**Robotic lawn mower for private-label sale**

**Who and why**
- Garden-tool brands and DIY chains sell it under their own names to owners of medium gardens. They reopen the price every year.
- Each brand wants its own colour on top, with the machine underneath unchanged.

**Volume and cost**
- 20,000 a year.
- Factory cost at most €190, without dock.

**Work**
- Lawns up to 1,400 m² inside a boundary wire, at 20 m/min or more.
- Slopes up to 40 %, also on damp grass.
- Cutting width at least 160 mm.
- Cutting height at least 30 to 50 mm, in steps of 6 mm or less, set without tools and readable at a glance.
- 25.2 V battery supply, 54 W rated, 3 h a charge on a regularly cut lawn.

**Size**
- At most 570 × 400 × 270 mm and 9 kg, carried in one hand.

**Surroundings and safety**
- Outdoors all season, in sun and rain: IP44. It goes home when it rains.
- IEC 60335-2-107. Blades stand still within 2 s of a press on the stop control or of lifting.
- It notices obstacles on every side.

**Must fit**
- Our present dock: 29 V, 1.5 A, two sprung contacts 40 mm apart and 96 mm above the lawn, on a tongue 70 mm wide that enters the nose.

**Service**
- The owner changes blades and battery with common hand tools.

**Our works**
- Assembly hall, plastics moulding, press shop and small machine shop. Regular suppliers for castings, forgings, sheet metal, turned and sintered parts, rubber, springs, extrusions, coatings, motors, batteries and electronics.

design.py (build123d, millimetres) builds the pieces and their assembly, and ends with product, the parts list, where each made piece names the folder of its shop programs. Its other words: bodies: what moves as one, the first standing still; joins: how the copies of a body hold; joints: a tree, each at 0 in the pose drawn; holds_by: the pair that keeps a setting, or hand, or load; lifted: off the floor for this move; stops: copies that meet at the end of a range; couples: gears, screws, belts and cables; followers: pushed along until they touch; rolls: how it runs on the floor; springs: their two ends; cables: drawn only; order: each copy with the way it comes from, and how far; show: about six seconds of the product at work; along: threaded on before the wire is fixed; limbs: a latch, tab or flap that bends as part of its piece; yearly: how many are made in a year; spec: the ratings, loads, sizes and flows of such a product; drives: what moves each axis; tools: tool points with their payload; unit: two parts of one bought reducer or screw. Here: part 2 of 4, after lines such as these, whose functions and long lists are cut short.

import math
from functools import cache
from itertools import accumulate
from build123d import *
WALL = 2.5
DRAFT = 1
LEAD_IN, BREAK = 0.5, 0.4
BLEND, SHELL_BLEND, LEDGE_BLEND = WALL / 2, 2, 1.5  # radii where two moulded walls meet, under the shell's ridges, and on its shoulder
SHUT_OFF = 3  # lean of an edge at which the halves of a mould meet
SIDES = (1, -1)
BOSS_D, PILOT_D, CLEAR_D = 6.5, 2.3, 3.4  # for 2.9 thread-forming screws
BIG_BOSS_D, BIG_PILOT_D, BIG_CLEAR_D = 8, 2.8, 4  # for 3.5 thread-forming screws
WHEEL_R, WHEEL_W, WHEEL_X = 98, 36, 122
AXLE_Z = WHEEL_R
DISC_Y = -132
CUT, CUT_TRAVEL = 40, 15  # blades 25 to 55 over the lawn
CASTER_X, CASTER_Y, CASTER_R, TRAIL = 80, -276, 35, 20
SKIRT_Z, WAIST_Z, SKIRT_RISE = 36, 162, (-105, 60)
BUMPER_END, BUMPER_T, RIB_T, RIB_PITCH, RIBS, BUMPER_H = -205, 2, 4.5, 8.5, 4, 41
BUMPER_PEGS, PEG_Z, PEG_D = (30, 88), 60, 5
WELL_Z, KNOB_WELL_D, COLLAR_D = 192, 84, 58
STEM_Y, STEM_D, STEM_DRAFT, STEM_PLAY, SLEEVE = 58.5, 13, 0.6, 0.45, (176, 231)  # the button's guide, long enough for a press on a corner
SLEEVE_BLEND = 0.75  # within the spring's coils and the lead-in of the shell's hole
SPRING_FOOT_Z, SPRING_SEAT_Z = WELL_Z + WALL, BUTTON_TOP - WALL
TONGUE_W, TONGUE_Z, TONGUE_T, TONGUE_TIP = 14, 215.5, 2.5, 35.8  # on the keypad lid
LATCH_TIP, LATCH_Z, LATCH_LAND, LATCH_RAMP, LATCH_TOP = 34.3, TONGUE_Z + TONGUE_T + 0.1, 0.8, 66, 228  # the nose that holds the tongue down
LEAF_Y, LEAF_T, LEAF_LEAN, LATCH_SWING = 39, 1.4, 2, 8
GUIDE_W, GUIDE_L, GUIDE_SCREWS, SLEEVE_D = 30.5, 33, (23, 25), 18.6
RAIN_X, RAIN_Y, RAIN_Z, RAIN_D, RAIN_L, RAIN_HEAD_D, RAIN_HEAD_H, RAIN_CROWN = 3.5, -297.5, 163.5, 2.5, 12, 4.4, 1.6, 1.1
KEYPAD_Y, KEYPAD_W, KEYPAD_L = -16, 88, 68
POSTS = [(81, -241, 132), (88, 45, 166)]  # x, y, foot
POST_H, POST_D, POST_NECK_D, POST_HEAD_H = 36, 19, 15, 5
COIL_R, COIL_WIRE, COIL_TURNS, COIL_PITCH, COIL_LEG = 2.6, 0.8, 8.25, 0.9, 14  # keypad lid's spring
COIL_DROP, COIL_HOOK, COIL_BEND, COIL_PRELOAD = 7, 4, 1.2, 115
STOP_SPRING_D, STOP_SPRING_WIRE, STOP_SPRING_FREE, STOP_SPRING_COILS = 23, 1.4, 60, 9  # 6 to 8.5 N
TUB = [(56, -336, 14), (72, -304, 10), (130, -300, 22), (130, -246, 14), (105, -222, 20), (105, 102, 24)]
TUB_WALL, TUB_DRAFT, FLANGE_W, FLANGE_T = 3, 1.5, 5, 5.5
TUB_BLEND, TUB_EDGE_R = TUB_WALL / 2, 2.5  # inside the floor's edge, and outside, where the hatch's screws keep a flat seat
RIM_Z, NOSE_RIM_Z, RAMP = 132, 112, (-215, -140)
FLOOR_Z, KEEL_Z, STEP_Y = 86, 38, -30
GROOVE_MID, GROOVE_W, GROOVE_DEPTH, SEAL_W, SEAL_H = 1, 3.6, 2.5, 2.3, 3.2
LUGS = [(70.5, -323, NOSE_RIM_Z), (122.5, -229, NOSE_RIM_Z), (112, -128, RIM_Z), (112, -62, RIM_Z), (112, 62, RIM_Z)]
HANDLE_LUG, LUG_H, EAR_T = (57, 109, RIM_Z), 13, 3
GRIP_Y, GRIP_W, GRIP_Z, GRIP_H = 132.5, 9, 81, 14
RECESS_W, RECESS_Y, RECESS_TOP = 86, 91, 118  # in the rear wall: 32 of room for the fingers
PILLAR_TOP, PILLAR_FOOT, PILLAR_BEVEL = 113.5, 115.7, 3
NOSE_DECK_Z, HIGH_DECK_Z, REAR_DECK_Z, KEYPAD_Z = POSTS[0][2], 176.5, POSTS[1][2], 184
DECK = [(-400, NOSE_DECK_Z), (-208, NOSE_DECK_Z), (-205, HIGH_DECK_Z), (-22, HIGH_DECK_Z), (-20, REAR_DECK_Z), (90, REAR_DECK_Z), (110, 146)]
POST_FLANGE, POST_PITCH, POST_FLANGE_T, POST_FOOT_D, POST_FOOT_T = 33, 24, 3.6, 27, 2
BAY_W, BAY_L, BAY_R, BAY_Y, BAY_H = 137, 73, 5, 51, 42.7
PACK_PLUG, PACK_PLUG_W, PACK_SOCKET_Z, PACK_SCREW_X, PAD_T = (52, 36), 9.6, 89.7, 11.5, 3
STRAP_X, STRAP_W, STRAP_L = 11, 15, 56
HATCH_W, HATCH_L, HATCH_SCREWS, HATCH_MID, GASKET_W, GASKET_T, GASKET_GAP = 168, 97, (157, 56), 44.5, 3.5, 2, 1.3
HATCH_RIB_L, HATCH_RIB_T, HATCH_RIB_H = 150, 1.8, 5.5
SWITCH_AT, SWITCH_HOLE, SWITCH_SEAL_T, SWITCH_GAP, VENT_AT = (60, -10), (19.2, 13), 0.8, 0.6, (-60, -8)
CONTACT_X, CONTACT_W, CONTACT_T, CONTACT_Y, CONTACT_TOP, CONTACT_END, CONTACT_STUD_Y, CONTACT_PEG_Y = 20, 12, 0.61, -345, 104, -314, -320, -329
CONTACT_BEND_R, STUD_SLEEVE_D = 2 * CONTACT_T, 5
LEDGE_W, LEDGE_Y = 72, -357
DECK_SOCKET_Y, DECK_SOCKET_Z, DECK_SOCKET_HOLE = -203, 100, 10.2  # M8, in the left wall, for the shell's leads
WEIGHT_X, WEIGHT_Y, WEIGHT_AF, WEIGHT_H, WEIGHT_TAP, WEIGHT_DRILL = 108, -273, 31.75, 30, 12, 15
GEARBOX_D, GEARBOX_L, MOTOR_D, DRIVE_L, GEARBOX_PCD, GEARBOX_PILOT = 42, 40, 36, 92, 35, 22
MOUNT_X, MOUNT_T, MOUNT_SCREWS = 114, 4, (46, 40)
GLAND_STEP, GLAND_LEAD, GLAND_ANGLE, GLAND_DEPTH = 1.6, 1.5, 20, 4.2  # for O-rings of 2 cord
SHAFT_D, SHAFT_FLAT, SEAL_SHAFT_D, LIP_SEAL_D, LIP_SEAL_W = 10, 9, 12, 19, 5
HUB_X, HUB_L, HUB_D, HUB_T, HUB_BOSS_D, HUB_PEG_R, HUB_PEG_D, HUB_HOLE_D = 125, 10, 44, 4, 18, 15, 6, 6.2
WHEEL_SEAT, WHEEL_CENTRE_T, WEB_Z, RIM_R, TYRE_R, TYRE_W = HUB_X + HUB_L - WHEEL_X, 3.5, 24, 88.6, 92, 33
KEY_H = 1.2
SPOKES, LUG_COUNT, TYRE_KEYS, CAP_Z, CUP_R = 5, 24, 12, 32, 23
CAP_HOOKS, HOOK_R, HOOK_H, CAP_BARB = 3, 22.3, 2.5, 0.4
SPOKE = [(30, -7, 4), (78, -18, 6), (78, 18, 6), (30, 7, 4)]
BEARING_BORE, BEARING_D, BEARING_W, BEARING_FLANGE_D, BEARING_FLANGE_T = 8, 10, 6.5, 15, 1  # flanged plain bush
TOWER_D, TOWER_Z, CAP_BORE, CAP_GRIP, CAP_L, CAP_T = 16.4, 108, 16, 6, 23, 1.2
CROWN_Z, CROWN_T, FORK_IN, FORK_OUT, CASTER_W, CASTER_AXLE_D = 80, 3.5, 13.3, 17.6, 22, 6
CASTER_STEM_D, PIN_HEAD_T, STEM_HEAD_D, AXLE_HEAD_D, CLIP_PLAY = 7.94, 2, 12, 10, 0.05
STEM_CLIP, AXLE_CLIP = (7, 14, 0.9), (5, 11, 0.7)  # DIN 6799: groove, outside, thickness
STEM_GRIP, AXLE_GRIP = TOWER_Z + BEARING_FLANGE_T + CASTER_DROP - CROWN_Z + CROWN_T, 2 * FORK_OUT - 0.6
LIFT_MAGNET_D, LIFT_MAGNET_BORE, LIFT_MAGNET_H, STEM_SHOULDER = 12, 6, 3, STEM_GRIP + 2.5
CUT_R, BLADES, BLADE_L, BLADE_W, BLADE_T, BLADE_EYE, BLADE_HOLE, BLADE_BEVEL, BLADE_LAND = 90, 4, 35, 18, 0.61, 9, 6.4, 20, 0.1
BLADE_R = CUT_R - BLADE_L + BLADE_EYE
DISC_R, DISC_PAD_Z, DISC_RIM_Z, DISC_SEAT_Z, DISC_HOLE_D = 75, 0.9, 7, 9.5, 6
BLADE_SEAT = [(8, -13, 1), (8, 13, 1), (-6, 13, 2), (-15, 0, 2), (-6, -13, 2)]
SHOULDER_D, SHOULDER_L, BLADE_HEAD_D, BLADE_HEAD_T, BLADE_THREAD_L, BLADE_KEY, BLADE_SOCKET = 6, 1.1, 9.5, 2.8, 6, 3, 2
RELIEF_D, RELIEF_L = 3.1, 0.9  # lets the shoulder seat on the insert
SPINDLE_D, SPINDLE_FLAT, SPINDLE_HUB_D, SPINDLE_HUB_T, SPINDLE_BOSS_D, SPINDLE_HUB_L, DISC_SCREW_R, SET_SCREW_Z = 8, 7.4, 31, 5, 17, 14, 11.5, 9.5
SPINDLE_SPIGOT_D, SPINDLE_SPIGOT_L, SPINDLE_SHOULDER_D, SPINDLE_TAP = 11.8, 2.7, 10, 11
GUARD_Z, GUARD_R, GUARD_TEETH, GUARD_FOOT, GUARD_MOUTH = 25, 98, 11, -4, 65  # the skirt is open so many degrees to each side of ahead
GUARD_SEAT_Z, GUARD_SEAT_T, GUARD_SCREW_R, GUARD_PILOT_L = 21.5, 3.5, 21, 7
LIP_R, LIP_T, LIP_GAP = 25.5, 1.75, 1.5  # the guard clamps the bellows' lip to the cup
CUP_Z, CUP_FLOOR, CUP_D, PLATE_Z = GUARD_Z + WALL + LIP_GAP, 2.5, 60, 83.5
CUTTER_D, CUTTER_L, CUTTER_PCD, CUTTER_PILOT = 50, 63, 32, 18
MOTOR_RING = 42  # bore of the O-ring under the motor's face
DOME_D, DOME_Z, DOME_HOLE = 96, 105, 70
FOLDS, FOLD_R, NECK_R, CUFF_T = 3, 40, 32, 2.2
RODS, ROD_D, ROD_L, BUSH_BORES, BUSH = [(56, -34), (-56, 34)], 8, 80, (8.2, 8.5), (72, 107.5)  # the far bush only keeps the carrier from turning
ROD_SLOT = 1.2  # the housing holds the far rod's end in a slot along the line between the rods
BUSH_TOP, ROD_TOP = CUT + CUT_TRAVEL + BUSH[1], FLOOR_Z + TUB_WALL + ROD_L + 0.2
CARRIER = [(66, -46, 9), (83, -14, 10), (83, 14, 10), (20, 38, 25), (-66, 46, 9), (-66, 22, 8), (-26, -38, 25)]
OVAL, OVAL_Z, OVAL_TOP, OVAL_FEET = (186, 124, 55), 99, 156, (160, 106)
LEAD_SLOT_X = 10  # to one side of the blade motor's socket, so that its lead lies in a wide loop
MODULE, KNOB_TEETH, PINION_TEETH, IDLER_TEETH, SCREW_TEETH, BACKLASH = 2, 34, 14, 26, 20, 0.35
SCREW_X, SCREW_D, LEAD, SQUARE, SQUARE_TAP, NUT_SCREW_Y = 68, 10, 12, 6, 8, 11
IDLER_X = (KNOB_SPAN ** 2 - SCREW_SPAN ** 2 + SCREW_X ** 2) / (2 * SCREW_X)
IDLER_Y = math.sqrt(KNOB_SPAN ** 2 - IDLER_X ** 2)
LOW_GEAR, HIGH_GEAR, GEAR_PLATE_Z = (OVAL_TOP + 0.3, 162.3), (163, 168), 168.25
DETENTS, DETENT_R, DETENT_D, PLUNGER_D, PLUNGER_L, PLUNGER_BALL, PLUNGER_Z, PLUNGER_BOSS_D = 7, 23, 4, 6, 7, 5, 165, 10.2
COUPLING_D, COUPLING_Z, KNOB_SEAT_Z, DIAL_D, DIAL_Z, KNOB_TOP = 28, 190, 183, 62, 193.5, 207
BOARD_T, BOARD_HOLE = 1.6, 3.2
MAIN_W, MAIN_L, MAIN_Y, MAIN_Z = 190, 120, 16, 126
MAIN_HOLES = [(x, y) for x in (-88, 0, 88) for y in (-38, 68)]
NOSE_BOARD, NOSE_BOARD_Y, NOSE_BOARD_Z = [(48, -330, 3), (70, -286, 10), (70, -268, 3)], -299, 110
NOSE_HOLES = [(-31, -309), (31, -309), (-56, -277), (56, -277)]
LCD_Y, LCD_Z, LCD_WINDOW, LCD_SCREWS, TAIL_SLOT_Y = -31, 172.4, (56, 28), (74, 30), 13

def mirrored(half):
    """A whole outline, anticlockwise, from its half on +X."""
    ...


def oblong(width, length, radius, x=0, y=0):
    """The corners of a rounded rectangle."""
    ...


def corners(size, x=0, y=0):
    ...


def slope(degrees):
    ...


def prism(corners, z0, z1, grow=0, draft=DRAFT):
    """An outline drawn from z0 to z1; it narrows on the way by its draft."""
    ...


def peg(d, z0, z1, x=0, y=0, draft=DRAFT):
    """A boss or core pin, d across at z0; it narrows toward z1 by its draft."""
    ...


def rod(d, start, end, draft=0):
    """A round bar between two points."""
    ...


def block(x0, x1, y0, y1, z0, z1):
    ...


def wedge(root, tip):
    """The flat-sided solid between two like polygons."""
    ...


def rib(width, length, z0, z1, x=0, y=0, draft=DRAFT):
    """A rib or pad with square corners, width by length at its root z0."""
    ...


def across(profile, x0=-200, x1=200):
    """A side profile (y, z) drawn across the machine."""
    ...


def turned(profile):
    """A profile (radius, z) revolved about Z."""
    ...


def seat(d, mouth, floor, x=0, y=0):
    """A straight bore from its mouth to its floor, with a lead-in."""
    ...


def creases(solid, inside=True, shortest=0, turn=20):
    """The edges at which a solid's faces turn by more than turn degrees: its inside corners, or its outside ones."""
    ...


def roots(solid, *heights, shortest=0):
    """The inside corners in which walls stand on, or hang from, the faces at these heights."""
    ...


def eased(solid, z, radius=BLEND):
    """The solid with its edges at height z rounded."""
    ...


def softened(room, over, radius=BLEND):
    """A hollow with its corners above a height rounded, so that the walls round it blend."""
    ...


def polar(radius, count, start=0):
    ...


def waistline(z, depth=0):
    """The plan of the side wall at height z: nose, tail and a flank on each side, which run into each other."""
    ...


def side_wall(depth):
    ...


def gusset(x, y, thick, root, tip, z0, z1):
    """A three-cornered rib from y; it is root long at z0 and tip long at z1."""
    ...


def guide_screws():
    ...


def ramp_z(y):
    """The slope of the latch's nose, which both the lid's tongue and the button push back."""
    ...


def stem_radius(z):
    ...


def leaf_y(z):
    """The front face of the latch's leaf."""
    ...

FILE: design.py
def latch_blank():
    return rib(TONGUE_W + 1.4, 40, WELL_Z, LATCH_TOP, 0, LEAF_Y, SHUT_OFF)


def make_button_guide():
    """A sleeve for the button's stem and a leaf that latches the keypad lid. The lid shuts past the leaf without moving the button; the button draws it back"""
    (low, high), root = SLEEVE, WELL_Z + WALL
    crest = LATCH_TIP + (LATCH_TOP - ramp_z(LATCH_TIP)) / slope(LATCH_RAMP)
    bore = [(stem_radius(z) + STEM_PLAY / 2, z) for z in (low, high - LEAD_IN)]
    with BuildPart() as guide:
        with BuildSketch(Plane.YZ) as side:
            Polygon((LEAF_Y, WELL_Z), (LEAF_Y + 4, WELL_Z), (LEAF_Y + 4, root), (leaf_y(root) + LEAF_T, root), (leaf_y(LATCH_TOP) + LEAF_T, LATCH_TOP), (crest, LATCH_TOP),
                    (LATCH_TIP, ramp_z(LATCH_TIP)), (LATCH_TIP, LATCH_Z), (leaf_y(LATCH_Z), LATCH_Z), align=None)
            fillet(side.vertices().sort_by_distance((leaf_y(root) + LEAF_T, root))[0], 1)
        extrude(amount=TONGUE_W, both=True)
        add(latch_blank(), mode=Mode.INTERSECT)
        add([prism(oblong(GUIDE_W, GUIDE_L, 3, y=LEAF_Y + GUIDE_L / 2), WELL_Z, root), *(peg(SLEEVE_D, WELL_Z, z, 0, STEM_Y, STEM_DRAFT) for z in SLEEVE)])
        fillet(roots(guide.part, WELL_Z, root, shortest=2 * SLEEVE_D), SLEEVE_BLEND)
        add(Pos(0, STEM_Y) * turned([(0, low), *bore, (bore[1][0] + LEAD_IN, high), (0, high)]), mode=Mode.SUBTRACT)
        add([peg(CLEAR_D, WELL_Z, root, x, y, 0) for x, y in guide_screws()], mode=Mode.SUBTRACT)
    return guide.part


@cache
def peg_places():
    """Where the bumper's pegs meet the shell's wall."""
    line = waistline(PEG_Z).edges().sort_by(Axis.Y)[0]
    return [(side * x, min(point.Y for point in line.intersect(Plane.YZ.offset(x)))) for x in BUMPER_PEGS for side in SIDES]


@cache
def bumper_form():
    """Four ribs and a bead; the flanks slope so that the strip leaves its mould forward."""
    steps = [(0, -1)]
    for k in range(RIBS):
        z = k * RIB_PITCH
        steps += [(z + 2.6, RIB_T), (z + 6, RIB_T), (z + 7.6, BUMPER_T), (z + RIB_PITCH + 1, BUMPER_T)]
    steps += [(BUMPER_H - 4, BUMPER_T + 1), (BUMPER_H - 2, BUMPER_T + 1), (BUMPER_H, -1)]
    return Solid.make_loft([waistline(SKIRT_Z + z, -out) for z, out in steps], ruled=True)


@cache
def bumper_wall():
    with BuildPart() as room:
        add(side_wall(0))
        for x, y in peg_places():  # barbed pegs
            behind = WALL + 0.3 + abs(x) / 80
            with Locations(Plane((x, y, PEG_Z), z_dir=(0, 1, 0))):
                add(turned([(0, -4), (PEG_D / 2, -4), (PEG_D / 2, behind), (PEG_D / 2 + 0.6, behind), (PEG_D / 2 - 0.8, behind + 3), (0, behind + 3)]), mode=Mode.SUBTRACT)
    with BuildPart() as wall:
        add(block(-190, 190, -390, BUMPER_END, 20, 100))
        add(room.part, mode=Mode.SUBTRACT)
    return wall.part


def make_bumper():
    with BuildPart() as bumper:
        add(bumper_form())
        add(bumper_wall(), mode=Mode.INTERSECT)
    return bumper.part


def make_rain_pin():
    with BuildPart() as pin:
        add(turned([(0, -RAIN_L), (RAIN_D / 2 - 0.3, -RAIN_L), (RAIN_D / 2, 0.3 - RAIN_L), (RAIN_D / 2, 0), (RAIN_HEAD_D / 2, 0), (RAIN_HEAD_D / 2, RAIN_HEAD_H), (0, RAIN_HEAD_H)]))
        fillet(pin.edges().group_by(Axis.Z)[-1], RAIN_CROWN)
    return pin.part


def make_lid_spring():
    """Torsion spring about the keypad lid's pivot: one leg lies on the shell, the other hooks round the hinge arm."""
    r, width = COIL_WIRE / 2, COIL_TURNS * COIL_PITCH
    with BuildPart() as spring:
        add(rod(2 * (COIL_R + r), (-r, 0, 0), (width + r, 0, 0)) - rod(2 * (COIL_R - r), (-1, 0, 0), (width + 1, 0, 0)))
        add(rod(COIL_WIRE - 0.02, (0.02, 0, COIL_R), (0.02, COIL_LEG, COIL_R)))
        root = Plane((width - 0.02, -COIL_R, 0))
        with BuildLine() as leg:
            FilletPolyline([root.from_local_coords(point) for point in ((0, 0, 0), (0, 0, -COIL_DROP), (COIL_BEND + COIL_HOOK, 0, -COIL_DROP))], radius=COIL_BEND)
        with BuildSketch(root):
            Circle(r - 0.01)
        sweep(path=leg.wire())
    return spring.part


def make_button_spring():
    with BuildPart() as spring:
        with BuildSketch():
            Circle(STOP_SPRING_D / 2)
            Circle(STOP_SPRING_D / 2 - STOP_SPRING_WIRE, mode=Mode.SUBTRACT)
        extrude(amount=SPRING_SEAT_Z - SPRING_FOOT_Z)
    return spring.part


# ======== Sealed chassis

def rim_line(lift=0):
    return [(-400, NOSE_RIM_Z + lift), (RAMP[0], NOSE_RIM_Z + lift), (RAMP[1], RIM_Z + lift), (170, RIM_Z + lift)]


def under_rim(lift=0):
    return across([*rim_line(lift), (170, 0), (-400, 0)])


def over_floor(lift=0):
    side = [(-400, FLOOR_Z, 1), (STEP_Y, FLOOR_Z, 2), (STEP_Y + 2, KEEL_Z, 2 + TUB_WALL), (150, KEEL_Z, 1), (150, 200, 1), (-400, 200, 1)]
    return Plane.YZ.location * prism(side, -200, 200, -lift, 0)


def rim_band(width):
    """A band along the middle of the seal's groove."""
    return prism(mirrored(TUB), 100, 140, GROOVE_MID + width / 2, 0) - prism(mirrored(TUB), 99, 141, GROOVE_MID - width / 2, 0)


def finger_recess(grow=0):
    return eased(prism(oblong(RECESS_W, 40, 6, y=RECESS_Y + 20), KEEL_Z, RECESS_TOP + grow, grow, 0.6), RECESS_TOP + grow, TUB_BLEND + grow)


def rounded_below(body, radius):
    return body.solid().fillet(radius, [edge for edge in creases(body, inside=False) if edge.center().Z < RIM_Z])


def tub_room():
    return rounded_below((prism(mirrored(TUB), RIM_Z + 1, 20, -TUB_WALL, TUB_DRAFT) & over_floor(TUB_WALL)) - finger_recess(TUB_WALL), TUB_BLEND)


def socket_face():
    """The left wall's outside at the socket, with Z outward and X up."""
    lean = slope(TUB_DRAFT)
    return Plane((TUB[-1][0] - (RIM_Z + 1 - DECK_SOCKET_Z) * lean, DECK_SOCKET_Y, DECK_SOCKET_Z), x_dir=(lean, 0, 1), z_dir=(1, 0, -lean))


def socket_hole(reach=110):
    return rod(DECK_SOCKET_HOLE, (98, DECK_SOCKET_Y, DECK_SOCKET_Z), (reach, DECK_SOCKET_Y, DECK_SOCKET_Z))


def gland(d, depth):
    """The bore for an O-ring on a shaft of diameter d, from its mouth at Z = 0, with a lead-in that closes the ring."""
    r = d / 2 + GLAND_STEP
    return turned([(0, 0), (r + GLAND_LEAD * slope(GLAND_ANGLE), 0), (r, GLAND_LEAD), (r, depth), (0, depth)])


def ledge_top(front):
    """The sloping top of the ledge that the dock's tongue slides onto, as y, z."""
    root, z = TUB[0][1] + 2, FLOOR_Z + TUB_WALL
    return [(-front, z - (front + root) * slope(DRAFT)), (root, z)]


def board_towers():
    """x, y, the floor under it and its top, for each hollow tower that carries a board."""
    return [*((x, y, FLOOR_Z if y < STEP_Y else KEEL_Z + BAY_H if abs(x) < BAY_W / 2 else KEEL_Z, MAIN_Z) for x, y in MAIN_HOLES), *((x, y, FLOOR_Z, NOSE_BOARD_Z) for x, y in NOSE_HOLES)]


def hatch_screws(y=0):
    return [*corners(HATCH_SCREWS, 0, y), (0, y - HATCH_MID), *((side * (RECESS_W / 2 + 6), y + HATCH_MID) for side in SIDES)]


def pack_screws():
    return [(PACK_PLUG[0] + side * PACK_SCREW_X, PACK_PLUG[1]) for side in SIDES]


def handle():
    """A pocketed grip on two pillars, which run down the rear wall from the rim's lugs."""
    x, half, wall = HANDLE_LUG[0], GRIP_W / 2, TUB[-1][1] - 4

    def section(z, wide, rear):
        return [(wide, wall, z), (wide, rear - PILLAR_BEVEL, z), (wide - PILLAR_BEVEL, rear, z), (PILLAR_BEVEL - wide, rear, z), (-wide, rear - PILLAR_BEVEL, z), (-wide, wall, z)]

    with BuildPart() as grip:
        add(prism([(x + half, wall - 2, 0.5), (x + half, GRIP_Y, 9), (-x - half, GRIP_Y, 9), (-x - half, wall - 2, 0.5),
                   (half - x, wall - 2, 0.5), (half - x, GRIP_Y - GRIP_W, 1), (x - half, GRIP_Y - GRIP_W, 1), (x - half, wall - 2, 0.5)], GRIP_Z, GRIP_Z - GRIP_H))
        fillet(grip.edges().group_by(Axis.Z)[0].filter_by(Axis.X).sort_by(SortBy.LENGTH)[-2:], 2)
        with GridLocations(2 * x, 0, 2, 1):
            add(wedge(section(GRIP_Z, half, PILLAR_FOOT), section(RIM_Z, half + 0.7, PILLAR_TOP)))
        with GridLocations(16.6, 0, 7, 1):
            add([prism(oblong(14.6, GRIP_W - 4.6, 2, 0, GRIP_Y - half), GRIP_Z, GRIP_Z - GRIP_H + 3), peg(3, GRIP_Z - GRIP_H, GRIP_Z, 0, GRIP_Y - half, 0)], mode=Mode.SUBTRACT)  # each drains
    return grip.part


def pillar_hollows():
    """Each ends in three steps: under the grip's top, under the lug and under the rim."""
    x, y, z = HANDLE_LUG
    steps = [(4.6, 14, y + 8, GRIP_Z - 3), (5.6, 11.5, y - 2.4, z - LUG_H), (5, 4.4, y - 5.4, z - FLANGE_T)]  # width, length, y, top
    return [prism(oblong(width, length, 1.7, side * x, at), GRIP_Z - GRIP_H, top, draft=0.6) for side in SIDES for width, length, at, top in steps]


def battery_bay():
    """The bay's outside, which blends into the floor."""
    bay, floor, top = oblong(BAY_W, BAY_L, BAY_R, y=BAY_Y), KEEL_Z + TUB_WALL, KEEL_Z + BAY_H + TUB_WALL
    with BuildPart() as box:
        add([eased(prism(bay, KEEL_Z + 1, top, TUB_WALL), top, TUB_EDGE_R), prism(bay, KEEL_Z + 1, floor, TUB_WALL + 2, 0)])
        fillet(roots(box.part, floor), TUB_BLEND)
        add(finger_recess(0.2), mode=Mode.SUBTRACT)
    return box.part


def make_tub():
    floor, bay, roof = FLOOR_Z + TUB_WALL, oblong(BAY_W, BAY_L, BAY_R, y=BAY_Y), KEEL_Z + BAY_H
    mounts = [(side, y, z) for side in SIDES for y, z in corners(MOUNT_SCREWS, 0, AXLE_Z)]
    casters, rods, feet, hatch = mirrored([(CASTER_X, CASTER_Y)]), [(x, DISC_Y + y) for x, y in RODS], corners(OVAL_FEET, 0, DISC_Y), hatch_screws(BAY_Y)
    with BuildPart() as tub:
        add(rounded_below(prism(mirrored(TUB), RIM_Z + 1, 20, draft=TUB_DRAFT) & over_floor(), TUB_EDGE_R))
        add(finger_recess(), mode=Mode.SUBTRACT)
        # rim with its lugs, handle, and the collars and bosses for the gearmotors
        add(prism(mirrored(TUB), RIM_Z + 1, 100, FLANGE_W) - under_rim(-FLANGE_T))
        fillet(roots(tub.part, RIM_Z - FLANGE_T), TUB_BLEND)
        add([peg(BIG_BOSS_D + 0.4, z + 1, z - LUG_H, x, y) for x, y, z in mirrored(LUGS)])
        add(handle())
        add(pillar_hollows(), mode=Mode.SUBTRACT)
        add([rib(8, 2.4, z, z - LUG_H + 1, x - math.copysign(5.5, x), y) for x, y, z in mirrored(LUGS[2:])])
        add([rod(GEARBOX_D + 8.6, (side * 102, 0, AXLE_Z), (side * MOUNT_X, 0, AXLE_Z), DRAFT) for side in SIDES])
        add([rod(BIG_BOSS_D - 0.6, (side * 102, y, z), (side * MOUNT_X, y, z), DRAFT) for side, y, z in mounts])
        add(prism(oblong(LEDGE_W, 60, 9, y=LEDGE_Y + 30), floor, FLOOR_Z) & across([(LEDGE_Y - 1, FLOOR_Z), (LEDGE_Y + 30, FLOOR_Z), (LEDGE_Y + 30, floor), *reversed(ledge_top(1 - LEDGE_Y))]))
        fillet(creases(tub.part, shortest=LEDGE_W - 1).sort_by_distance((0, TUB[0][1], floor))[0], TUB_BLEND)
        # two ribs back each contact; the dock's contacts are the sprung ones
        add([Plane.XZ.location * rib(2.2, CONTACT_TOP - floor, -CONTACT_Y, -TUB[0][1] - 2, x + dx, (CONTACT_TOP + floor) / 2 - 0.6, -DRAFT) for x in (CONTACT_X, -CONTACT_X) for dx in (-3.5, 3.5)])
        add([rib(CONTACT_W + 1.5, 3, FLOOR_Z, floor, side * CONTACT_X, CONTACT_Y + 0.2) for side in SIDES], mode=Mode.SUBTRACT)
        add(tub_room(), mode=Mode.SUBTRACT)
        add(under_rim(), mode=Mode.INTERSECT)
        add(rim_band(GROOVE_W) - under_rim(-GROOVE_DEPTH), mode=Mode.SUBTRACT)
        # battery bay, dome over the bellows, caster towers, bosses and ribs
        add([battery_bay(), eased(peg(DOME_D, FLOOR_Z + 1, DOME_Z, 0, DISC_Y), DOME_Z, TUB_BLEND + TUB_WALL)])
        fillet(roots(tub.part, floor, shortest=DOME_D), TUB_BLEND)
        add([peg(TOWER_D, TOWER_Z, FLOOR_Z + 1, x, y, -0.6) for x, y in casters])
        add([rib(2, 38, FLOOR_Z + TUB_EDGE_R, TOWER_Z - CAP_GRIP, x, y - 7, 0.6) for x, y in casters])
        add([peg(8.5, top, base + 1, x, y, -2) for x, y, base, top in board_towers()])
        add([*(peg(BIG_BOSS_D, OVAL_Z, FLOOR_Z + 1, x, y, -DRAFT) for x, y in feet), *(peg(BIG_BOSS_D - 0.4, KEEL_Z + TUB_EDGE_R, KEEL_Z + 13, x, y) for x, y in hatch),
             *(peg(ROD_D + 5, CUT - CUT_TRAVEL + BUSH[0], FLOOR_Z + 1, x, y, -DRAFT) for x, y in rods), peg(11, floor + 7, FLOOR_Z + 1, SCREW_X, DISC_Y, -DRAFT),
             *(peg(BOSS_D, PACK_SOCKET_Z, KEEL_Z + BAY_H + 1, x, y, -DRAFT) for x, y in pack_screws()), *(peg(3, FLOOR_Z + 1, FLOOR_Z - 2, side * CONTACT_X, CONTACT_PEG_Y, 0) for side in SIDES)])
        add([rib(2, 100, FLOOR_Z + 1, floor + 6, side * 40, -248) for side in SIDES])
        add([eased(prism(bay, KEEL_Z, roof), roof, TUB_BLEND), eased(peg(DOME_D - 2 * TUB_WALL, FLOOR_Z, DOME_Z - TUB_WALL, 0, DISC_Y), DOME_Z - TUB_WALL, TUB_BLEND)], mode=Mode.SUBTRACT)
        # openings, seats and pilot holes
        add(peg(DOME_HOLE, DOME_Z - TUB_WALL, DOME_Z, 0, DISC_Y, -DRAFT), mode=Mode.SUBTRACT)
        add([peg(BEARING_D - 0.8, FLOOR_Z, TOWER_Z, x, y, -0.6) for x, y in casters], mode=Mode.SUBTRACT)
        add([seat(BEARING_D - 0.08, z, z + way * (BEARING_W + 0.5), x, y) for x, y in casters for z, way in ((FLOOR_Z, 1), (TOWER_Z, -1))], mode=Mode.SUBTRACT)
        add([peg(4.2, top - 12.5, base - 0.5, x, y, -2) for x, y, base, top in board_towers()], mode=Mode.SUBTRACT)
        add([*(peg(PILOT_D, top, top - 10, x, y, 0) for x, y, base, top in board_towers()),
             *(peg(BIG_PILOT_D, z, z - 11, x, y, 0) for x, y, z in mirrored([*LUGS, HANDLE_LUG])), *(peg(PILOT_D, PACK_SOCKET_Z, PACK_SOCKET_Z - 7.6, x, y, 0) for x, y in pack_screws()),
             *(peg(BIG_PILOT_D, OVAL_Z, OVAL_Z - 11, x, y, 0) for x, y in feet), *(peg(BIG_PILOT_D, KEEL_Z, KEEL_Z + 10.5, x, y, 0) for x, y in hatch),
             *(seat(ROD_D - 0.08, CUT - CUT_TRAVEL + BUSH[0], floor, x, y) for x, y in rods), seat(6.2, floor + 7, floor, SCREW_X, DISC_Y),
             socket_hole(), *(peg(STUD_SLEEVE_D + 0.1, FLOOR_Z, floor, side * CONTACT_X, CONTACT_STUD_Y, 0) for side in SIDES), *(peg(5.5, FLOOR_Z, floor, side * WEIGHT_X, WEIGHT_Y, 0) for side in SIDES),
             rib(PACK_PLUG_W + 2.4, PACK_PLUG_W + 2.4, KEEL_Z + BAY_H + TUB_WALL, KEEL_Z + BAY_H, *PACK_PLUG), peg(4, KEEL_Z, KEEL_Z + TUB_WALL, *VENT_AT, 0),
             rib(*SWITCH_HOLE, KEEL_Z + TUB_WALL, KEEL_Z, *SWITCH_AT, -DRAFT)], mode=Mode.SUBTRACT)
        add([rod(GEARBOX_D + 1, (side * MOUNT_X, 0, AXLE_Z), (side * 98, 0, AXLE_Z), DRAFT) for side in SIDES], mode=Mode.SUBTRACT)
        add([Plane((side * MOUNT_X, 0, AXLE_Z), z_dir=(-side, 0, 0)).location * gland(GEARBOX_D, GLAND_DEPTH) for side in SIDES], mode=Mode.SUBTRACT)
        add([rod(BIG_PILOT_D, (side * MOUNT_X, y, z), (side * (MOUNT_X - 10), y, z)) for side, y, z in mounts], mode=Mode.SUBTRACT)
    return tub.part


def make_rim_seal():
    with BuildPart() as seal:
        add(rim_band(SEAL_W))
        add(under_rim(SEAL_H - GROOVE_DEPTH), mode=Mode.INTERSECT)
        add(under_rim(-GROOVE_DEPTH), mode=Mode.SUBTRACT)
    return seal.part


def post_screws():
    return [(*at, z) for x, y, z in mirrored(POSTS) for at in corners((POST_PITCH, POST_PITCH), x, y)]


def plateau(z0, z1, grow=0):
    """The step that lifts the keypad up to the shell's window."""
    return prism(oblong(KEYPAD_W + 8, KEYPAD_L + 8, 7, y=KEYPAD_Y), z0, z1, grow, 2)


def cover_room():
    inside = [(y + dy * WALL, z - WALL) for (y, z), dy in zip(DECK, (0, 1, 1, -1, -1, -0.4, -0.4))]
    room = prism(mirrored(TUB), 110, 190, -WALL, TUB_DRAFT) & across([*inside, (inside[-1][0], 0), (-400, 0)])
    return softened(room + plateau(REAR_DECK_Z - 3, KEYPAD_Z - WALL, -WALL), NOSE_RIM_Z)


def make_chassis_cover():
    lcd = corners(LCD_SCREWS, 0, LCD_Y)
    with BuildPart() as cover:
        add(prism(mirrored(TUB), 110, 190, draft=TUB_DRAFT) & across([*DECK, (110, 0), (-400, 0)]))
        add(prism(mirrored(TUB), 110, 140, FLANGE_W) & under_rim(EAR_T))
        add([plateau(REAR_DECK_Z - 1, KEYPAD_Z), plateau(REAR_DECK_Z - 1, REAR_DECK_Z + 1.5, 5)])
        fillet(creases(cover.part), BLEND)
        add([peg(BIG_BOSS_D + 0.4, z, z + EAR_T, x, y) for x, y, z in mirrored([*LUGS, HANDLE_LUG])])
        add([Pos(x, y + dy) * Rot(0, 0, math.copysign(90, x)) * gusset(0, 10, 1.8, -7.5, -2, z + EAR_T, z + 16) for x, y, z in mirrored(LUGS[2:]) for dy in (-4.4, 4.4)])
        add(cover_room(), mode=Mode.SUBTRACT)
        add(under_rim(), mode=Mode.SUBTRACT)
        # the collar that ends the shell's float, and the gland for the knob's coupling
        add(peg(COLLAR_D, DIAL_Z - 1, HIGH_DECK_Z - 1, 0, DISC_Y, -0.6) - peg(COLLAR_D - 4.2, DIAL_Z - 1, HIGH_DECK_Z - 1, 0, DISC_Y, 0.6))
        add([peg(COUPLING_D + 8, HIGH_DECK_Z - 1, HIGH_DECK_Z + 2.5, 0, DISC_Y), peg(COUPLING_D + 7.6, HIGH_DECK_Z - 1, HIGH_DECK_Z - GLAND_DEPTH, 0, DISC_Y)])
        fillet(roots(cover.part, HIGH_DECK_Z, HIGH_DECK_Z - WALL), BLEND)
        with Locations((0, DISC_Y)), PolarLocations(COLLAR_D / 2 - 5.3, 8):
            add(rib(8.6, 2, HIGH_DECK_Z - 1, DIAL_Z - 2))
        # bosses for the posts and the display
        hanging = [*((x, y, z - 8.3, z - 1) for x, y, z in post_screws()), *((x, y, LCD_Z + BOARD_T, KEYPAD_Z - 1) for x, y in lcd)]
        add([peg(BOSS_D, low, high, x, y, -DRAFT) for x, y, low, high in hanging])
        add([*(peg(PILOT_D, z, z - 6.6, x, y, 0) for x, y, z in post_screws()), *(peg(PILOT_D, low, high - 0.5, x, y, 0) for x, y, low, high in hanging[len(post_screws()):]),
             *(peg(BIG_CLEAR_D, z, z + EAR_T, x, y, 0) for x, y, z in mirrored([*LUGS, HANDLE_LUG])),
             peg(COUPLING_D + 0.6, HIGH_DECK_Z - 3, HIGH_DECK_Z + 3, 0, DISC_Y, 0),
             prism(oblong(*LCD_WINDOW, 1.5, y=LCD_Y), KEYPAD_Z, KEYPAD_Z - WALL), rib(14, 2.5, KEYPAD_Z, KEYPAD_Z - WALL, 0, TAIL_SLOT_Y)], mode=Mode.SUBTRACT)
        add(Pos(0, DISC_Y, HIGH_DECK_Z - GLAND_DEPTH) * gland(COUPLING_D, GLAND_DEPTH - 0.1), mode=Mode.SUBTRACT)
    return cover.part


def make_post():
    """A rubber column that bends on a bump; its spoked head buttons into a keyhole in the shell."""
    r, neck = POST_D / 2, POST_NECK_D / 2
    folds = [point for z in (10, 15, 20) for point in ((7, z), (8.5, z + 2), (7, z + 4))]
    with BuildPart() as post:
        add(turned([(4, 0), (POST_FOOT_D / 2, 0), (POST_FOOT_D / 2, POST_FOOT_T), (10.5, POST_FOOT_T), (10, 6), *folds, (7, 27), (r, 31), (r, POST_H - WALL), (neck, POST_H - WALL), (neck, POST_H),
                    (r, POST_H), (r, POST_H + 1.5), (neck, POST_H + POST_HEAD_H), (0, POST_H + POST_HEAD_H), (0, POST_H - 3), (3.4, POST_H - 3)]))
        with PolarLocations(0, 6):
            add(prism([(1.5, 0, 0.3), (6, -2.4, 0.6), (6, 2.4, 0.6)], POST_H + POST_HEAD_H, POST_H + 1.5, draft=0), mode=Mode.SUBTRACT)
    return post.part


def make_post_flange():
    with BuildPart() as flange:
        add(prism(oblong(POST_FLANGE, POST_FLANGE, 4), 0, POST_FLANGE_T))
        add([peg(POST_FOOT_D + 0.8, 0, POST_FOOT_T - 0.3, draft=0), peg(22, 0, POST_FLANGE_T)], mode=Mode.SUBTRACT)
        add(ring(25, 22.4, POST_FLANGE_T, POST_FLANGE_T + 1.5))
        with GridLocations(POST_PITCH, POST_PITCH, 2, 2):
            add(ring(8.4, 6, POST_FLANGE_T, POST_FLANGE_T + 2))
            Hole(CLEAR_D / 2, POST_FLANGE_T)
    return flange.part


def make_battery_cover():
    """Z = 0 is the face under the gasket."""
    screws = hatch_screws()
    with BuildPart() as cover:
        add(prism(oblong(HATCH_W, HATCH_L, 8), 0, -WALL))
        add(prism(oblong(RECESS_W, 40, 6, y=RECESS_Y - BAY_Y + 20.5), 0, -WALL, draft=-DRAFT), mode=Mode.SUBTRACT)
        add([peg(7, 0, GASKET_GAP, x, y) for x, y in screws])
        # a spigot that centres it and the gasket, and ribs that the pack stands on
        add(prism(oblong(BAY_W, BAY_L, BAY_R), 0, 3, -0.2) - prism(oblong(BAY_W, BAY_L, BAY_R), 0, 3, -2, -DRAFT))
        add([*(rib(1.8, BAY_L - 2, 0, 3, x) for x in range(-44, 45, 22)), *(rib(BAY_W - 2, 1.8, 0, 3, 0, y) - rib(STRAP_W + 5.5, 4, 0, 3, STRAP_X, y, 0) for y in (-14, 14))])
        # a rib backs the gasket along the finger recess, where no screw can stand
        add(rib(HATCH_RIB_L, HATCH_RIB_T, -WALL, -WALL - HATCH_RIB_H, 0, (BAY_L + GASKET_W) / 2))
        add([peg(BIG_CLEAR_D, -WALL, GASKET_GAP, x, y, 0) for x, y in screws], mode=Mode.SUBTRACT)
    return cover.part


def make_battery_gasket():
    with BuildPart() as gasket:
        with BuildSketch():
            RectangleRounded(BAY_W + 2 * GASKET_W, BAY_L + 2 * GASKET_W, BAY_R + GASKET_W)
            RectangleRounded(BAY_W, BAY_L, BAY_R, mode=Mode.SUBTRACT)
        extrude(amount=GASKET_T)
    return gasket.part


def make_contact():
    """Charging contact: its foot lies under the floor, its blade stands behind the slot. The origin is on the stud."""
    front, end, top = CONTACT_Y - CONTACT_STUD_Y, CONTACT_END - CONTACT_STUD_Y, CONTACT_TOP - FLOOR_Z
    with BuildPart() as contact:
        with BuildSketch(Plane.YZ) as side:
            Polygon((end, 0), (front, 0), (front, top), (front - CONTACT_T, top), (front - CONTACT_T, -CONTACT_T), (end, -CONTACT_T), align=None)
            fillet(side.vertices().sort_by_distance((front - CONTACT_T, -CONTACT_T))[0], CONTACT_BEND_R + CONTACT_T)
            fillet(side.vertices().sort_by_distance((front, 0))[0], CONTACT_BEND_R)
        extrude(amount=CONTACT_W / 2, both=True)
        with Locations((0, 0), (0, CONTACT_PEG_Y - CONTACT_STUD_Y)):
            Hole(BOARD_HOLE / 2, 1)
    return contact.part


def make_weight():
    """Keeps the casters down on a slope."""
    with BuildPart() as weight:
        with BuildSketch():
            RegularPolygon(WEIGHT_AF / 2, 6, major_radius=False)
        extrude(amount=WEIGHT_H)
        add(turned([(0, 0), (2.5, 0), (2.5, WEIGHT_TAP), (2.1, WEIGHT_TAP), (2.1, WEIGHT_DRILL), (0, WEIGHT_DRILL + 2.1 / slope(59))]), mode=Mode.SUBTRACT)  # M5
    return weight.part


# ======== Wheel drives: Z points outward along the axle

def flatted(d, flat, z0, z1):
    """A shaft or bore with one flat, on +X."""
    return peg(d, z0, z1, draft=0) - block(flat - d / 2, d, -d, d, z0, z1)

def make_motor_flange():
    with BuildPart() as flange:
        add(prism(oblong(MOUNT_SCREWS[0] + 10, MOUNT_SCREWS[1] + 11, 5), 0, MOUNT_T))
        add(peg(LIP_SEAL_D + 5.4, MOUNT_T, MOUNT_T + LIP_SEAL_W))
        add(ring(GEARBOX_D + 2 * GLAND_STEP - 0.2, GEARBOX_D + 0.2, 0, -GLAND_LEAD - 0.2))  # pushes the O-ring home and centres the flange
        add([seat(GEARBOX_PILOT + 0.1, 0, 2), seat(LIP_SEAL_D - 0.04, MOUNT_T + LIP_SEAL_W, MOUNT_T)], mode=Mode.SUBTRACT)
        Hole(SEAL_SHAFT_D / 2 + 1, MOUNT_T)
        with GridLocations(*MOUNT_SCREWS, 2, 2):
            Hole(BIG_CLEAR_D / 2, MOUNT_T)
        with PolarLocations(GEARBOX_PCD / 2, 4):
            Hole(4.5 / 2, MOUNT_T)
    return flange.part


def hub_bore(z0, z1):
    return flatted(SHAFT_D + 0.1, SHAFT_FLAT + 0.1, z0, z1)


def make_wheel_hub():
    with BuildPart() as hub:
        add([peg(HUB_BOSS_D, 0, HUB_L, draft=0), peg(HUB_D, HUB_L - HUB_T, HUB_L, draft=0)])
        add(hub_bore(0, HUB_L), mode=Mode.SUBTRACT)
        with PolarLocations(HUB_PEG_R, 3):
            Hole(HUB_HOLE_D / 2, HUB_L)
    return hub.part


def tyre_keys():
    """Ribs on the rim that drive the tyre."""
    return [Rot(0, 0, 360 * k / TYRE_KEYS) * rib(KEY_H + 2, 3.4, TYRE_W, WALL, RIM_R + KEY_H / 2 - 1, 0, 0.75) for k in range(TYRE_KEYS)]


def hook_windows():
    """The mould reaches under the cap's hooks through these."""
    inner, top = HOOK_R - 1.9, CAP_Z - HOOK_H
    flare = (top - WHEEL_SEAT) * slope(SHUT_OFF)
    window = wedge(*([(a, -half, z), (b, -half, z), (b, half, z), (a, half, z)] for a, b, half, z in ((inner - flare, CUP_R + 0.3, 3.7 + flare, WHEEL_SEAT), (inner, CUP_R, 3.7, top))))
    return [Rot(0, 0, 360 * (k + 0.5) / CAP_HOOKS) * window for k in range(CAP_HOOKS)]


def make_wheel():
    face, web = WHEEL_SEAT + WHEEL_CENTRE_T, WEB_Z + WALL
    with BuildPart() as wheel:
        add(turned([(SHAFT_D / 2 + 0.2, WHEEL_SEAT), (CUP_R + 2.3, WHEEL_SEAT), (CUP_R + 2.5, WEB_Z), (RIM_R - 3.2, WEB_Z), (RIM_R - 2.9, WALL), (RIM_R - 0.4, WALL), (RIM_R, TYRE_W),
                    (TYRE_R - 1, TYRE_W), (TYRE_R - 1.05, TYRE_W + 1.5), (TYRE_R - 2, WHEEL_W), (RIM_R - 2.8, WHEEL_W), (RIM_R - 3.2, web), (CUP_R + 2.5, web), (CUP_R + 2.3, CAP_Z), (CUP_R, CAP_Z), (CUP_R - 0.2, face), (SHAFT_D / 2 + 0.2, face)]))
        add(seat(SHAFT_D + 0.4, WHEEL_SEAT, face), mode=Mode.SUBTRACT)
        with PolarLocations(0, SPOKES):
            add(prism(SPOKE, web, TYRE_W + 1, draft=12))
            add(prism(SPOKE, WEB_Z, TYRE_W + 1 - WALL, -2.1, 12), mode=Mode.SUBTRACT)
        with PolarLocations(0, SPOKES, 180 / SPOKES):
            add(rib(RIM_R - CUP_R - 3, 1.9, WEB_Z, WHEEL_SEAT + 1, (RIM_R + CUP_R) / 2))
        add(tyre_keys())
        # hooks for the cap, and a notch to prise it off
        with PolarLocations(0, CAP_HOOKS, 180 / CAP_HOOKS):
            add(wedge(*([(r, -3, z), (CUP_R + 1, -3, z), (CUP_R + 1, 3, z), (r, 3, z)] for r, z in ((HOOK_R, CAP_Z - HOOK_H), (CUP_R - 0.15, CAP_Z)))))
        add([*hook_windows(), rib(6, 6, CAP_Z, CAP_Z - 1.2, CUP_R + 1)], mode=Mode.SUBTRACT)
        # pegs that take the hub's torque
        with PolarLocations(HUB_PEG_R, 3):
            add(peg(HUB_PEG_D, WHEEL_SEAT, WHEEL_SEAT - HUB_T + 0.5))
            add(peg(2.6, face, WHEEL_SEAT - 1.5, draft=0), mode=Mode.SUBTRACT)
    return wheel.part


def make_tyre():
    """Moulded over the wheel's rim, to which it bonds."""
    mid, lip = TYRE_W / 2, RIM_R - 2.4

    def lug(z, share):
        return [(TYRE_R - 1.5 + (WHEEL_R - TYRE_R + 1.5) * share * up, y * share, z) for up, y in ((0, -4), (1, -2.4), (1, 2.4), (0, 4))]

    with BuildPart() as tyre:
        add(turned([(lip + 0.2, 0), (TYRE_R - 3, 0), (TYRE_R - 0.3, 2), (TYRE_R, mid), (TYRE_R - 0.3, TYRE_W), (RIM_R, TYRE_W), (RIM_R - 0.4, WALL), (lip, WALL)]))
        for start, end in ((0, 2.2), (180 / LUG_COUNT, TYRE_W - 0.5)):
            with PolarLocations(0, LUG_COUNT, start):
                add(wedge(lug(mid, 1), lug(end, 0.92)))
        add(tyre_keys(), mode=Mode.SUBTRACT)
    return tyre.part


def make_wheel_cap():
    with BuildPart() as cap:
        add(turned([(0, 1.5), (CUP_R - 6.5, 1.5), (HOOK_R - 1.7, 0), (HOOK_R - 1.5, -6), (HOOK_R - 0.3, -6), (HOOK_R + CAP_BARB, -HOOK_H - 0.8), (HOOK_R + CAP_BARB, -HOOK_H - 0.3), (HOOK_R - 0.1, -HOOK_H),
                    (HOOK_R - 0.05, 0), (CUP_R + 2.3, 0), (CUP_R + 2.25, 1.2), (CUP_R - 5, 3.8), (0, 3.8)]))
    return cap.part


# ======== Casters: the fork's origin is on the lawn, under its stem

def make_fork():
    side = [(-14, CROWN_Z), (-14, CROWN_Z - 6), (TRAIL - 8, CASTER_R - 3), (TRAIL - 4, CASTER_R - 7.5), (TRAIL + 4, CASTER_R - 7.5), (TRAIL + 8, CASTER_R - 3), (TRAIL + 12, CROWN_Z)]
    with BuildPart() as fork:
        add(prism(oblong(2 * FORK_OUT, 42, 3, y=8.5), CROWN_Z, 20, draft=0.6))
        add(across(side), mode=Mode.INTERSECT)
        add(rib(2 * FORK_IN, 60, CROWN_Z - CROWN_T, 20, 0, 8, -0.6), mode=Mode.SUBTRACT)
        add(peg(14, CROWN_Z, FLOOR_Z - BEARING_FLANGE_T))
        add([seat(CASTER_STEM_D - 0.08, CROWN_Z - CROWN_T, FLOOR_Z), rod(CASTER_AXLE_D + 0.1, (-20, TRAIL, CASTER_R), (20, TRAIL, CASTER_R))], mode=Mode.SUBTRACT)
    return fork.part


def make_caster_wheel():
    hub, half, bore, edge, rim = FORK_IN + 0.1, CASTER_W / 2, CASTER_AXLE_D / 2 + 0.1, CASTER_R - 1.5, CASTER_R - 3.2
    side = [(edge, half), (rim + 0.2, half), (rim, 1.2), (bore + 3, 1.2), (bore + 2.7, hub), (bore + 0.15 + LEAD_IN, hub), (bore + 0.15, hub - LEAD_IN), (bore, 0)]
    with BuildPart() as wheel:
        with BuildSketch(Plane.XZ):
            with BuildLine():
                Polyline(side)
                ThreePointArc((edge, half), (CASTER_R, 0), (edge, -half))
                Polyline([(r, -z) for r, z in side])
            make_face()
        revolve(axis=Axis.Z)
        with PolarLocations((rim + bore + 2.5) / 2, 6, 30):
            add([rib(rim - bore - 1, 1.6, 0, way * (half - 2)) for way in SIDES])
    return wheel.part


def pin_profile(d, head, grip):
    """A headed pin along Z from under its head."""
    end = grip + 3.5
    return [(0, -PIN_HEAD_T), (head / 2 - BREAK, -PIN_HEAD_T), (head / 2, BREAK - PIN_HEAD_T), (head / 2, 0), (d / 2, 0), (d / 2, end - LEAD_IN), (d / 2 - LEAD_IN, end), (0, end)]


def stem_profile():
    """The stem's tip is stepped down for the lift magnet."""
    r, end = LIFT_MAGNET_BORE / 2 - 0.04, STEM_SHOULDER + LIFT_MAGNET_H
    return [*pin_profile(CASTER_STEM_D, STEM_HEAD_D, STEM_GRIP)[:5], (CASTER_STEM_D / 2, STEM_SHOULDER - BREAK), (CASTER_STEM_D / 2 - BREAK, STEM_SHOULDER), (r, STEM_SHOULDER), (r, end - LEAD_IN), (r - LEAD_IN, end), (0, end)]


def clip_pin(profile, grip, groove, outer, thick):
    """The groove past its grip takes a DIN 6799 clip."""
    with BuildPart() as pin:
        add(turned(profile))
        add(peg(outer, grip, grip + thick + CLIP_PLAY, draft=0) - peg(groove, grip, grip + 1, draft=0), mode=Mode.SUBTRACT)
    return pin.part


def make_caster_stem():
    return clip_pin(stem_profile(), STEM_GRIP, *STEM_CLIP)


def make_caster_axle():
    return clip_pin(pin_profile(CASTER_AXLE_D, AXLE_HEAD_D, AXLE_GRIP), AXLE_GRIP, *AXLE_CLIP)


# ======== Cutting unit: Z = 0 is the blades' plane

def make_carrier():
    top, face, under = PLATE_Z + WALL, CUP_Z + CUP_FLOOR, GUARD_Z + WALL
    with BuildPart() as carrier:
        add(prism(CARRIER, PLATE_Z, top))
        add(peg(CUP_D, PLATE_Z, CUP_Z, draft=0.75))
        add([peg(2 * LIP_R - 0.2, CUP_Z, under), peg(CUTTER_PILOT + 4, CUP_Z, GUARD_Z - 0.8)])  # seat for the bellows' lip, and labyrinth over the hub
        add([peg(BOSS_D, GUARD_SEAT_Z, under, x, y, -DRAFT) for x, y in polar(GUARD_SCREW_R, 4)])
        add([peg(ROD_D + 5.4, PLATE_Z, z, x, y) for x, y in RODS for z in BUSH])
        fillet(roots(carrier.part, PLATE_Z, top), BLEND)
        add([peg(BOSS_D, PLATE_Z, PLATE_Z - 7, SCREW_X, side * NUT_SCREW_Y) for side in SIDES])
        add([rib(44, 1.8, top, top + 7, 52, side * 19.5) for side in SIDES])
        add([peg(CUP_D - 2 * WALL, top, face + 3, draft=0.75), peg(CUTTER_D + 3.25, face + 3, face, draft=25)], mode=Mode.SUBTRACT)  # the cone leads the motor onto its pilot
        add(ring(MOTOR_RING + 5.2, MOTOR_RING, face, face - 1.5), mode=Mode.SUBTRACT)  # groove for the O-ring under its face
        add([peg(PILOT_D, GUARD_SEAT_Z, GUARD_SEAT_Z + GUARD_PILOT_L, x, y, 0) for x, y in polar(GUARD_SCREW_R, 4)], mode=Mode.SUBTRACT)
        add([seat(CUTTER_PILOT + 0.1, face, 20), seat(14.3, top, PLATE_Z, SCREW_X), *(seat(d, *BUSH, x, y) for d, (x, y) in zip(BUSH_BORES, RODS)),
             *(peg(PILOT_D, top, PLATE_Z - 7, SCREW_X, side * NUT_SCREW_Y, 0) for side in SIDES), *(peg(4.5, GUARD_Z, face, x, y, 0) for x, y in polar(CUTTER_PCD / 2, 4, 45))], mode=Mode.SUBTRACT)
    return carrier.part


def bellows_bore():
    """The bellows' inside as radius, z, from its cuff on the carrier's cup to its neck in the tub's dome."""
    low, cuff = CUT + GUARD_Z + WALL, CUP_D / 2 - (PLATE_Z - CUP_Z) * slope(0.75) - 0.2
    step = (DOME_Z - TUB_WALL - 3 - low - 6) / (2 * FOLDS)
    return [(cuff, low), (cuff, low + 6), *((FOLD_R if k % 2 else NECK_R, low + 6 + k * step) for k in range(1, 2 * FOLDS + 1)), (NECK_R, DOME_Z + WALL)]


def make_bellows():
    """Its neck buttons into the dome like a grommet. Z = 0 is the lawn."""
    bore, groove, under, over = bellows_bore(), DOME_HOLE / 2 + 0.4, DOME_Z - TUB_WALL + 0.2, DOME_Z - 0.2
    cuff, low = bore[0]
    neck = [(groove - 0.8, DOME_Z + WALL), (groove + 2, over + 0.8), (groove + 2, over), (groove, over), (groove, under), (groove + 3, under), (groove + 3, under - 1.2)]
    with BuildPart() as bellows:
        add(turned([(LIP_R, low), (LIP_R, low + LIP_T), (cuff, low + LIP_T), *bore[1:], *neck, *((r + CUFF_T, z) for r, z in reversed(bore[:-1]))]))
    return bellows.part


def guard_section():
    """The guard's underside and top, each from the hole outward; its middle is dished under the motor's screws."""
    hole, dish, r = SPINDLE_HUB_D / 2 + 1, GUARD_SCREW_R + BOSS_D / 2 + 0.3, GUARD_R
    return ([(hole, GUARD_SEAT_Z - GUARD_SEAT_T), (dish + 2, GUARD_SEAT_Z - GUARD_SEAT_T), (dish + 3, GUARD_Z), (62, GUARD_Z), (r - 3.2, 13), (r - WALL, 4)],
            [(hole, GUARD_SEAT_Z), (dish, GUARD_SEAT_Z), (dish + 0.8, GUARD_Z + WALL), (62.5, GUARD_Z + WALL), (r - 0.7, 14.8), (r, 4)])


def make_guard():
    (under, over), r = guard_section(), GUARD_R
    front, rear = -r * math.cos(math.radians(GUARD_MOUTH)), r * math.sin(math.radians(50))
    with BuildPart() as guard:
        add(turned([*under, *reversed(over)]))
        # a skirt down past the blades on both sides, and a comb behind them
        add(ring(2 * r - 0.4, 2 * (r - WALL) + 0.4, 4, GUARD_FOOT, 2) & across([(front - 8, 4), (front, GUARD_FOOT), (rear - 0.3, GUARD_FOOT), (rear, 4)]))
        with PolarLocations(r - WALL / 2, GUARD_TEETH, 55, 70, endpoint=True):
            add(rib(WALL - 0.4, 7, 4, GUARD_FOOT, draft=2))
        with PolarLocations(GUARD_SCREW_R, 4):
            Hole(CLEAR_D / 2, 40)
    return guard.part


def make_disc():
    low, top, bore = DISC_PAD_Z + 0.4, DISC_SEAT_Z, SPINDLE_SPIGOT_D / 2 + 0.1
    with BuildPart() as disc:
        add(turned([(bore, top - WALL), (22, top - WALL), (33, low), (DISC_R - 0.2, low), (DISC_R, DISC_RIM_Z), (DISC_R - 2.2, DISC_RIM_Z), (DISC_R - 2.4, low + WALL), (33.6, low + WALL), (22.6, top), (bore + LEAD_IN, top), (bore, top - LEAD_IN)]))
        with PolarLocations(BLADE_R, BLADES):
            add([prism(BLADE_SEAT, low + 1, DISC_PAD_Z), peg(10, low, DISC_PAD_Z + 7.5)])
            Hole(2.5, 10)  # for an M4 insert
        with PolarLocations(BLADE_R + 2, BLADES, 180 / BLADES):
            Hole(DISC_HOLE_D / 2, 10)
        with PolarLocations(DISC_SCREW_R, 3, 60):
            Hole(4.5 / 2, 10)
    return disc.part


def make_spindle_hub():
    """Z = 0 is the face on the disc; a spigot centres it."""
    r, boss, bore, spigot, end, c = SPINDLE_HUB_D / 2, SPINDLE_BOSS_D / 2, SPINDLE_D / 2, SPINDLE_SPIGOT_D / 2, -SPINDLE_SPIGOT_L, BREAK
    with BuildPart() as hub:
        add(turned([(bore, end + c), (bore + c, end), (spigot - c, end), (spigot, end + c), (spigot, 0), (r, 0), (r, SPINDLE_HUB_T - c), (r - c, SPINDLE_HUB_T),
                    (boss, SPINDLE_HUB_T), (boss, SPINDLE_HUB_L - c), (boss - c, SPINDLE_HUB_L), (bore + c, SPINDLE_HUB_L), (bore, SPINDLE_HUB_L - c)]))
        with PolarLocations(DISC_SCREW_R, 3, 60):
            Hole(2, SPINDLE_HUB_T)  # M4
        add(rod(4, (0, 0, SET_SCREW_Z), (boss, 0, SET_SCREW_Z)), mode=Mode.SUBTRACT)  # M4
    return hub.part


def make_blade():
    """Reversible, with two eyes; the origin is in the eye that it hangs by."""
    run = (BLADE_T - BLADE_LAND) / slope(BLADE_BEVEL)
    with BuildPart() as blade:
        with BuildSketch():
            with Locations((BLADE_L / 2 - BLADE_EYE, 0)):
                RectangleRounded(BLADE_L, BLADE_W, 1)
            with Locations((0, 0), (BLADE_L - 2 * BLADE_EYE, 0)):
                Circle(BLADE_HOLE / 2, mode=Mode.SUBTRACT)
        extrude(amount=BLADE_T)
        add([across([(side * BLADE_W / 2, BLADE_LAND), (side * (BLADE_W / 2 - run), BLADE_T), (side * BLADE_W / 2, BLADE_T)], -BLADE_L, BLADE_L) for side in SIDES], mode=Mode.SUBTRACT)
    return blade.part


def make_blade_screw():
    """M4 shoulder screw; Z = 0 is under its head."""
    r, neck, end = BLADE_HEAD_D / 2, SHOULDER_L + RELIEF_L, SHOULDER_L + BLADE_THREAD_L
    with BuildPart() as screw:
        add(turned([(0, BLADE_HEAD_T), (r - 0.8, BLADE_HEAD_T), (r, BLADE_HEAD_T - 0.8), (r, 0), (SHOULDER_D / 2, 0), (SHOULDER_D / 2, -SHOULDER_L),
                    (RELIEF_D / 2, -SHOULDER_L), (RELIEF_D / 2, -neck), (2, -neck), (2, -end), (0, -end)]))
        with BuildSketch(Plane.XY.offset(BLADE_HEAD_T)):
            RegularPolygon(BLADE_KEY / 2, 6, major_radius=False)
        extrude(amount=-BLADE_SOCKET, mode=Mode.SUBTRACT)
    return screw.part


# ======== Height adjuster: each piece about its own axis, at its true height

def gear(teeth, z0, z1):
    """Involute spur teeth, 20 degrees, with one tooth on +X."""
    pitch, angle = MODULE * teeth / 2, math.radians(20)
    base, root, tip = pitch * math.cos(angle), pitch - 1.25 * MODULE, pitch + MODULE
    start = max(base, root + 0.3)

    def flank(k, r, side):
        roll = math.acos(min(base / r, 1))
        turn = 2 * math.pi * k / teeth + side * (math.pi / (2 * teeth) - BACKLASH / (4 * pitch) + math.tan(angle) - angle - math.tan(roll) + roll)
        return (r * math.cos(turn), r * math.sin(turn), z0)

    edges = []
    for k in range(teeth):
        for side in SIDES:
            edges += [Edge.make_line(flank(k, root, side), flank(k, start, side)), Edge.make_three_point_arc(*(flank(k, r, side) for r in (start, (start + tip) / 2, tip)))]
        edges += [Edge.make_line(flank(k, tip, -1), flank(k, tip, 1)), Edge.make_line(flank(k, root, 1), flank(k + 1, root, -1))]
    return Solid.extrude(Face(Wire(edges)), (0, 0, z1 - z0))


def ring(outer, inner, z0, z1, draft=DRAFT):
    """A tube that stands on z0 and thins toward z1."""
    return peg(outer, z0, z1, draft=draft) - peg(inner, z0, z1, draft=-draft)


def plate_screws():
    return corners((2 * IDLER_X, 2 * IDLER_Y))


def lead_slot():
    """The way out for the blade motor's lead."""
    return rib(30, 14, OVAL_Z, OVAL_TOP - 5, LEAD_SLOT_X, OVAL[1] / 2 - 2, SHUT_OFF)


def rod_slot():
    """The far rod's seat, with its lead-in."""
    (x, y), width = RODS[1], ROD_D + 0.1
    place, slot = Pos(x, y) * Rot(0, 0, math.degrees(math.atan2(y, x))), oblong(width + ROD_SLOT, width, 3.5)
    return [place * prism(slot, BUSH_TOP, BUSH_TOP + LEAD_IN, LEAD_IN, 45), place * prism(slot, BUSH_TOP, ROD_TOP, draft=0)]


def make_height_housing():
    oval = oblong(*OVAL)
    with BuildPart() as housing:
        add(eased(prism(oval, OVAL_Z, OVAL_TOP), OVAL_TOP, BLEND + WALL))
        for x, y in corners(OVAL_FEET):
            add(prism(oblong(20, 20, 5, x - math.copysign(5, x), y - math.copysign(5, y)), OVAL_Z, OVAL_Z + 3))
        add(eased(prism(oval, OVAL_Z, OVAL_TOP - WALL, -WALL), OVAL_TOP - WALL), mode=Mode.SUBTRACT)
        # domes that shut the rods in, and the plunger's seat
        add([*(peg(d, low, high + WALL, x, y) for x, y in RODS for d, low, high in ((ROD_D + 12, OVAL_TOP - 1, BUSH_TOP), (ROD_D + 5, BUSH_TOP, ROD_TOP))), peg(PLUNGER_BOSS_D, PLUNGER_Z, OVAL_TOP - 1, -DETENT_R, 0, -DRAFT)])
        fillet(roots(housing.part, OVAL_TOP, BUSH_TOP + WALL), BLEND)
        # stub for the knob gear, and posts for the plate (one is the idler's pin)
        add([peg(12, OVAL_TOP + 6, OVAL_TOP - 1, draft=-0.6), *(peg(7.8, GEAR_PLATE_Z, OVAL_TOP - 1, x, y, -0.6) for x, y in plate_screws())])
        add([peg(7.4, OVAL_TOP - WALL, OVAL_TOP + 3.8), *(peg(PILOT_D, GEAR_PLATE_Z, OVAL_TOP - WALL, x, y, 0) for x, y in plate_screws()),
             *(peg(ROD_D + 7, OVAL_TOP - WALL, BUSH_TOP, x, y) for x, y in RODS), seat(ROD_D + 0.1, BUSH_TOP, ROD_TOP, *RODS[0]), *rod_slot(), peg(PLUNGER_D - 0.08, OVAL_TOP - WALL, PLUNGER_Z, -DETENT_R, 0, 0),
             peg(PLUNGER_D + 0.7, PLUNGER_Z - 1, PLUNGER_Z, -DETENT_R, 0, 0),
             seat(8.75, OVAL_TOP - WALL, OVAL_TOP, SCREW_X), *(peg(BIG_CLEAR_D, OVAL_Z, OVAL_Z + 3, x, y, 0) for x, y in corners(OVAL_FEET)),
             lead_slot()], mode=Mode.SUBTRACT)
    return housing.part
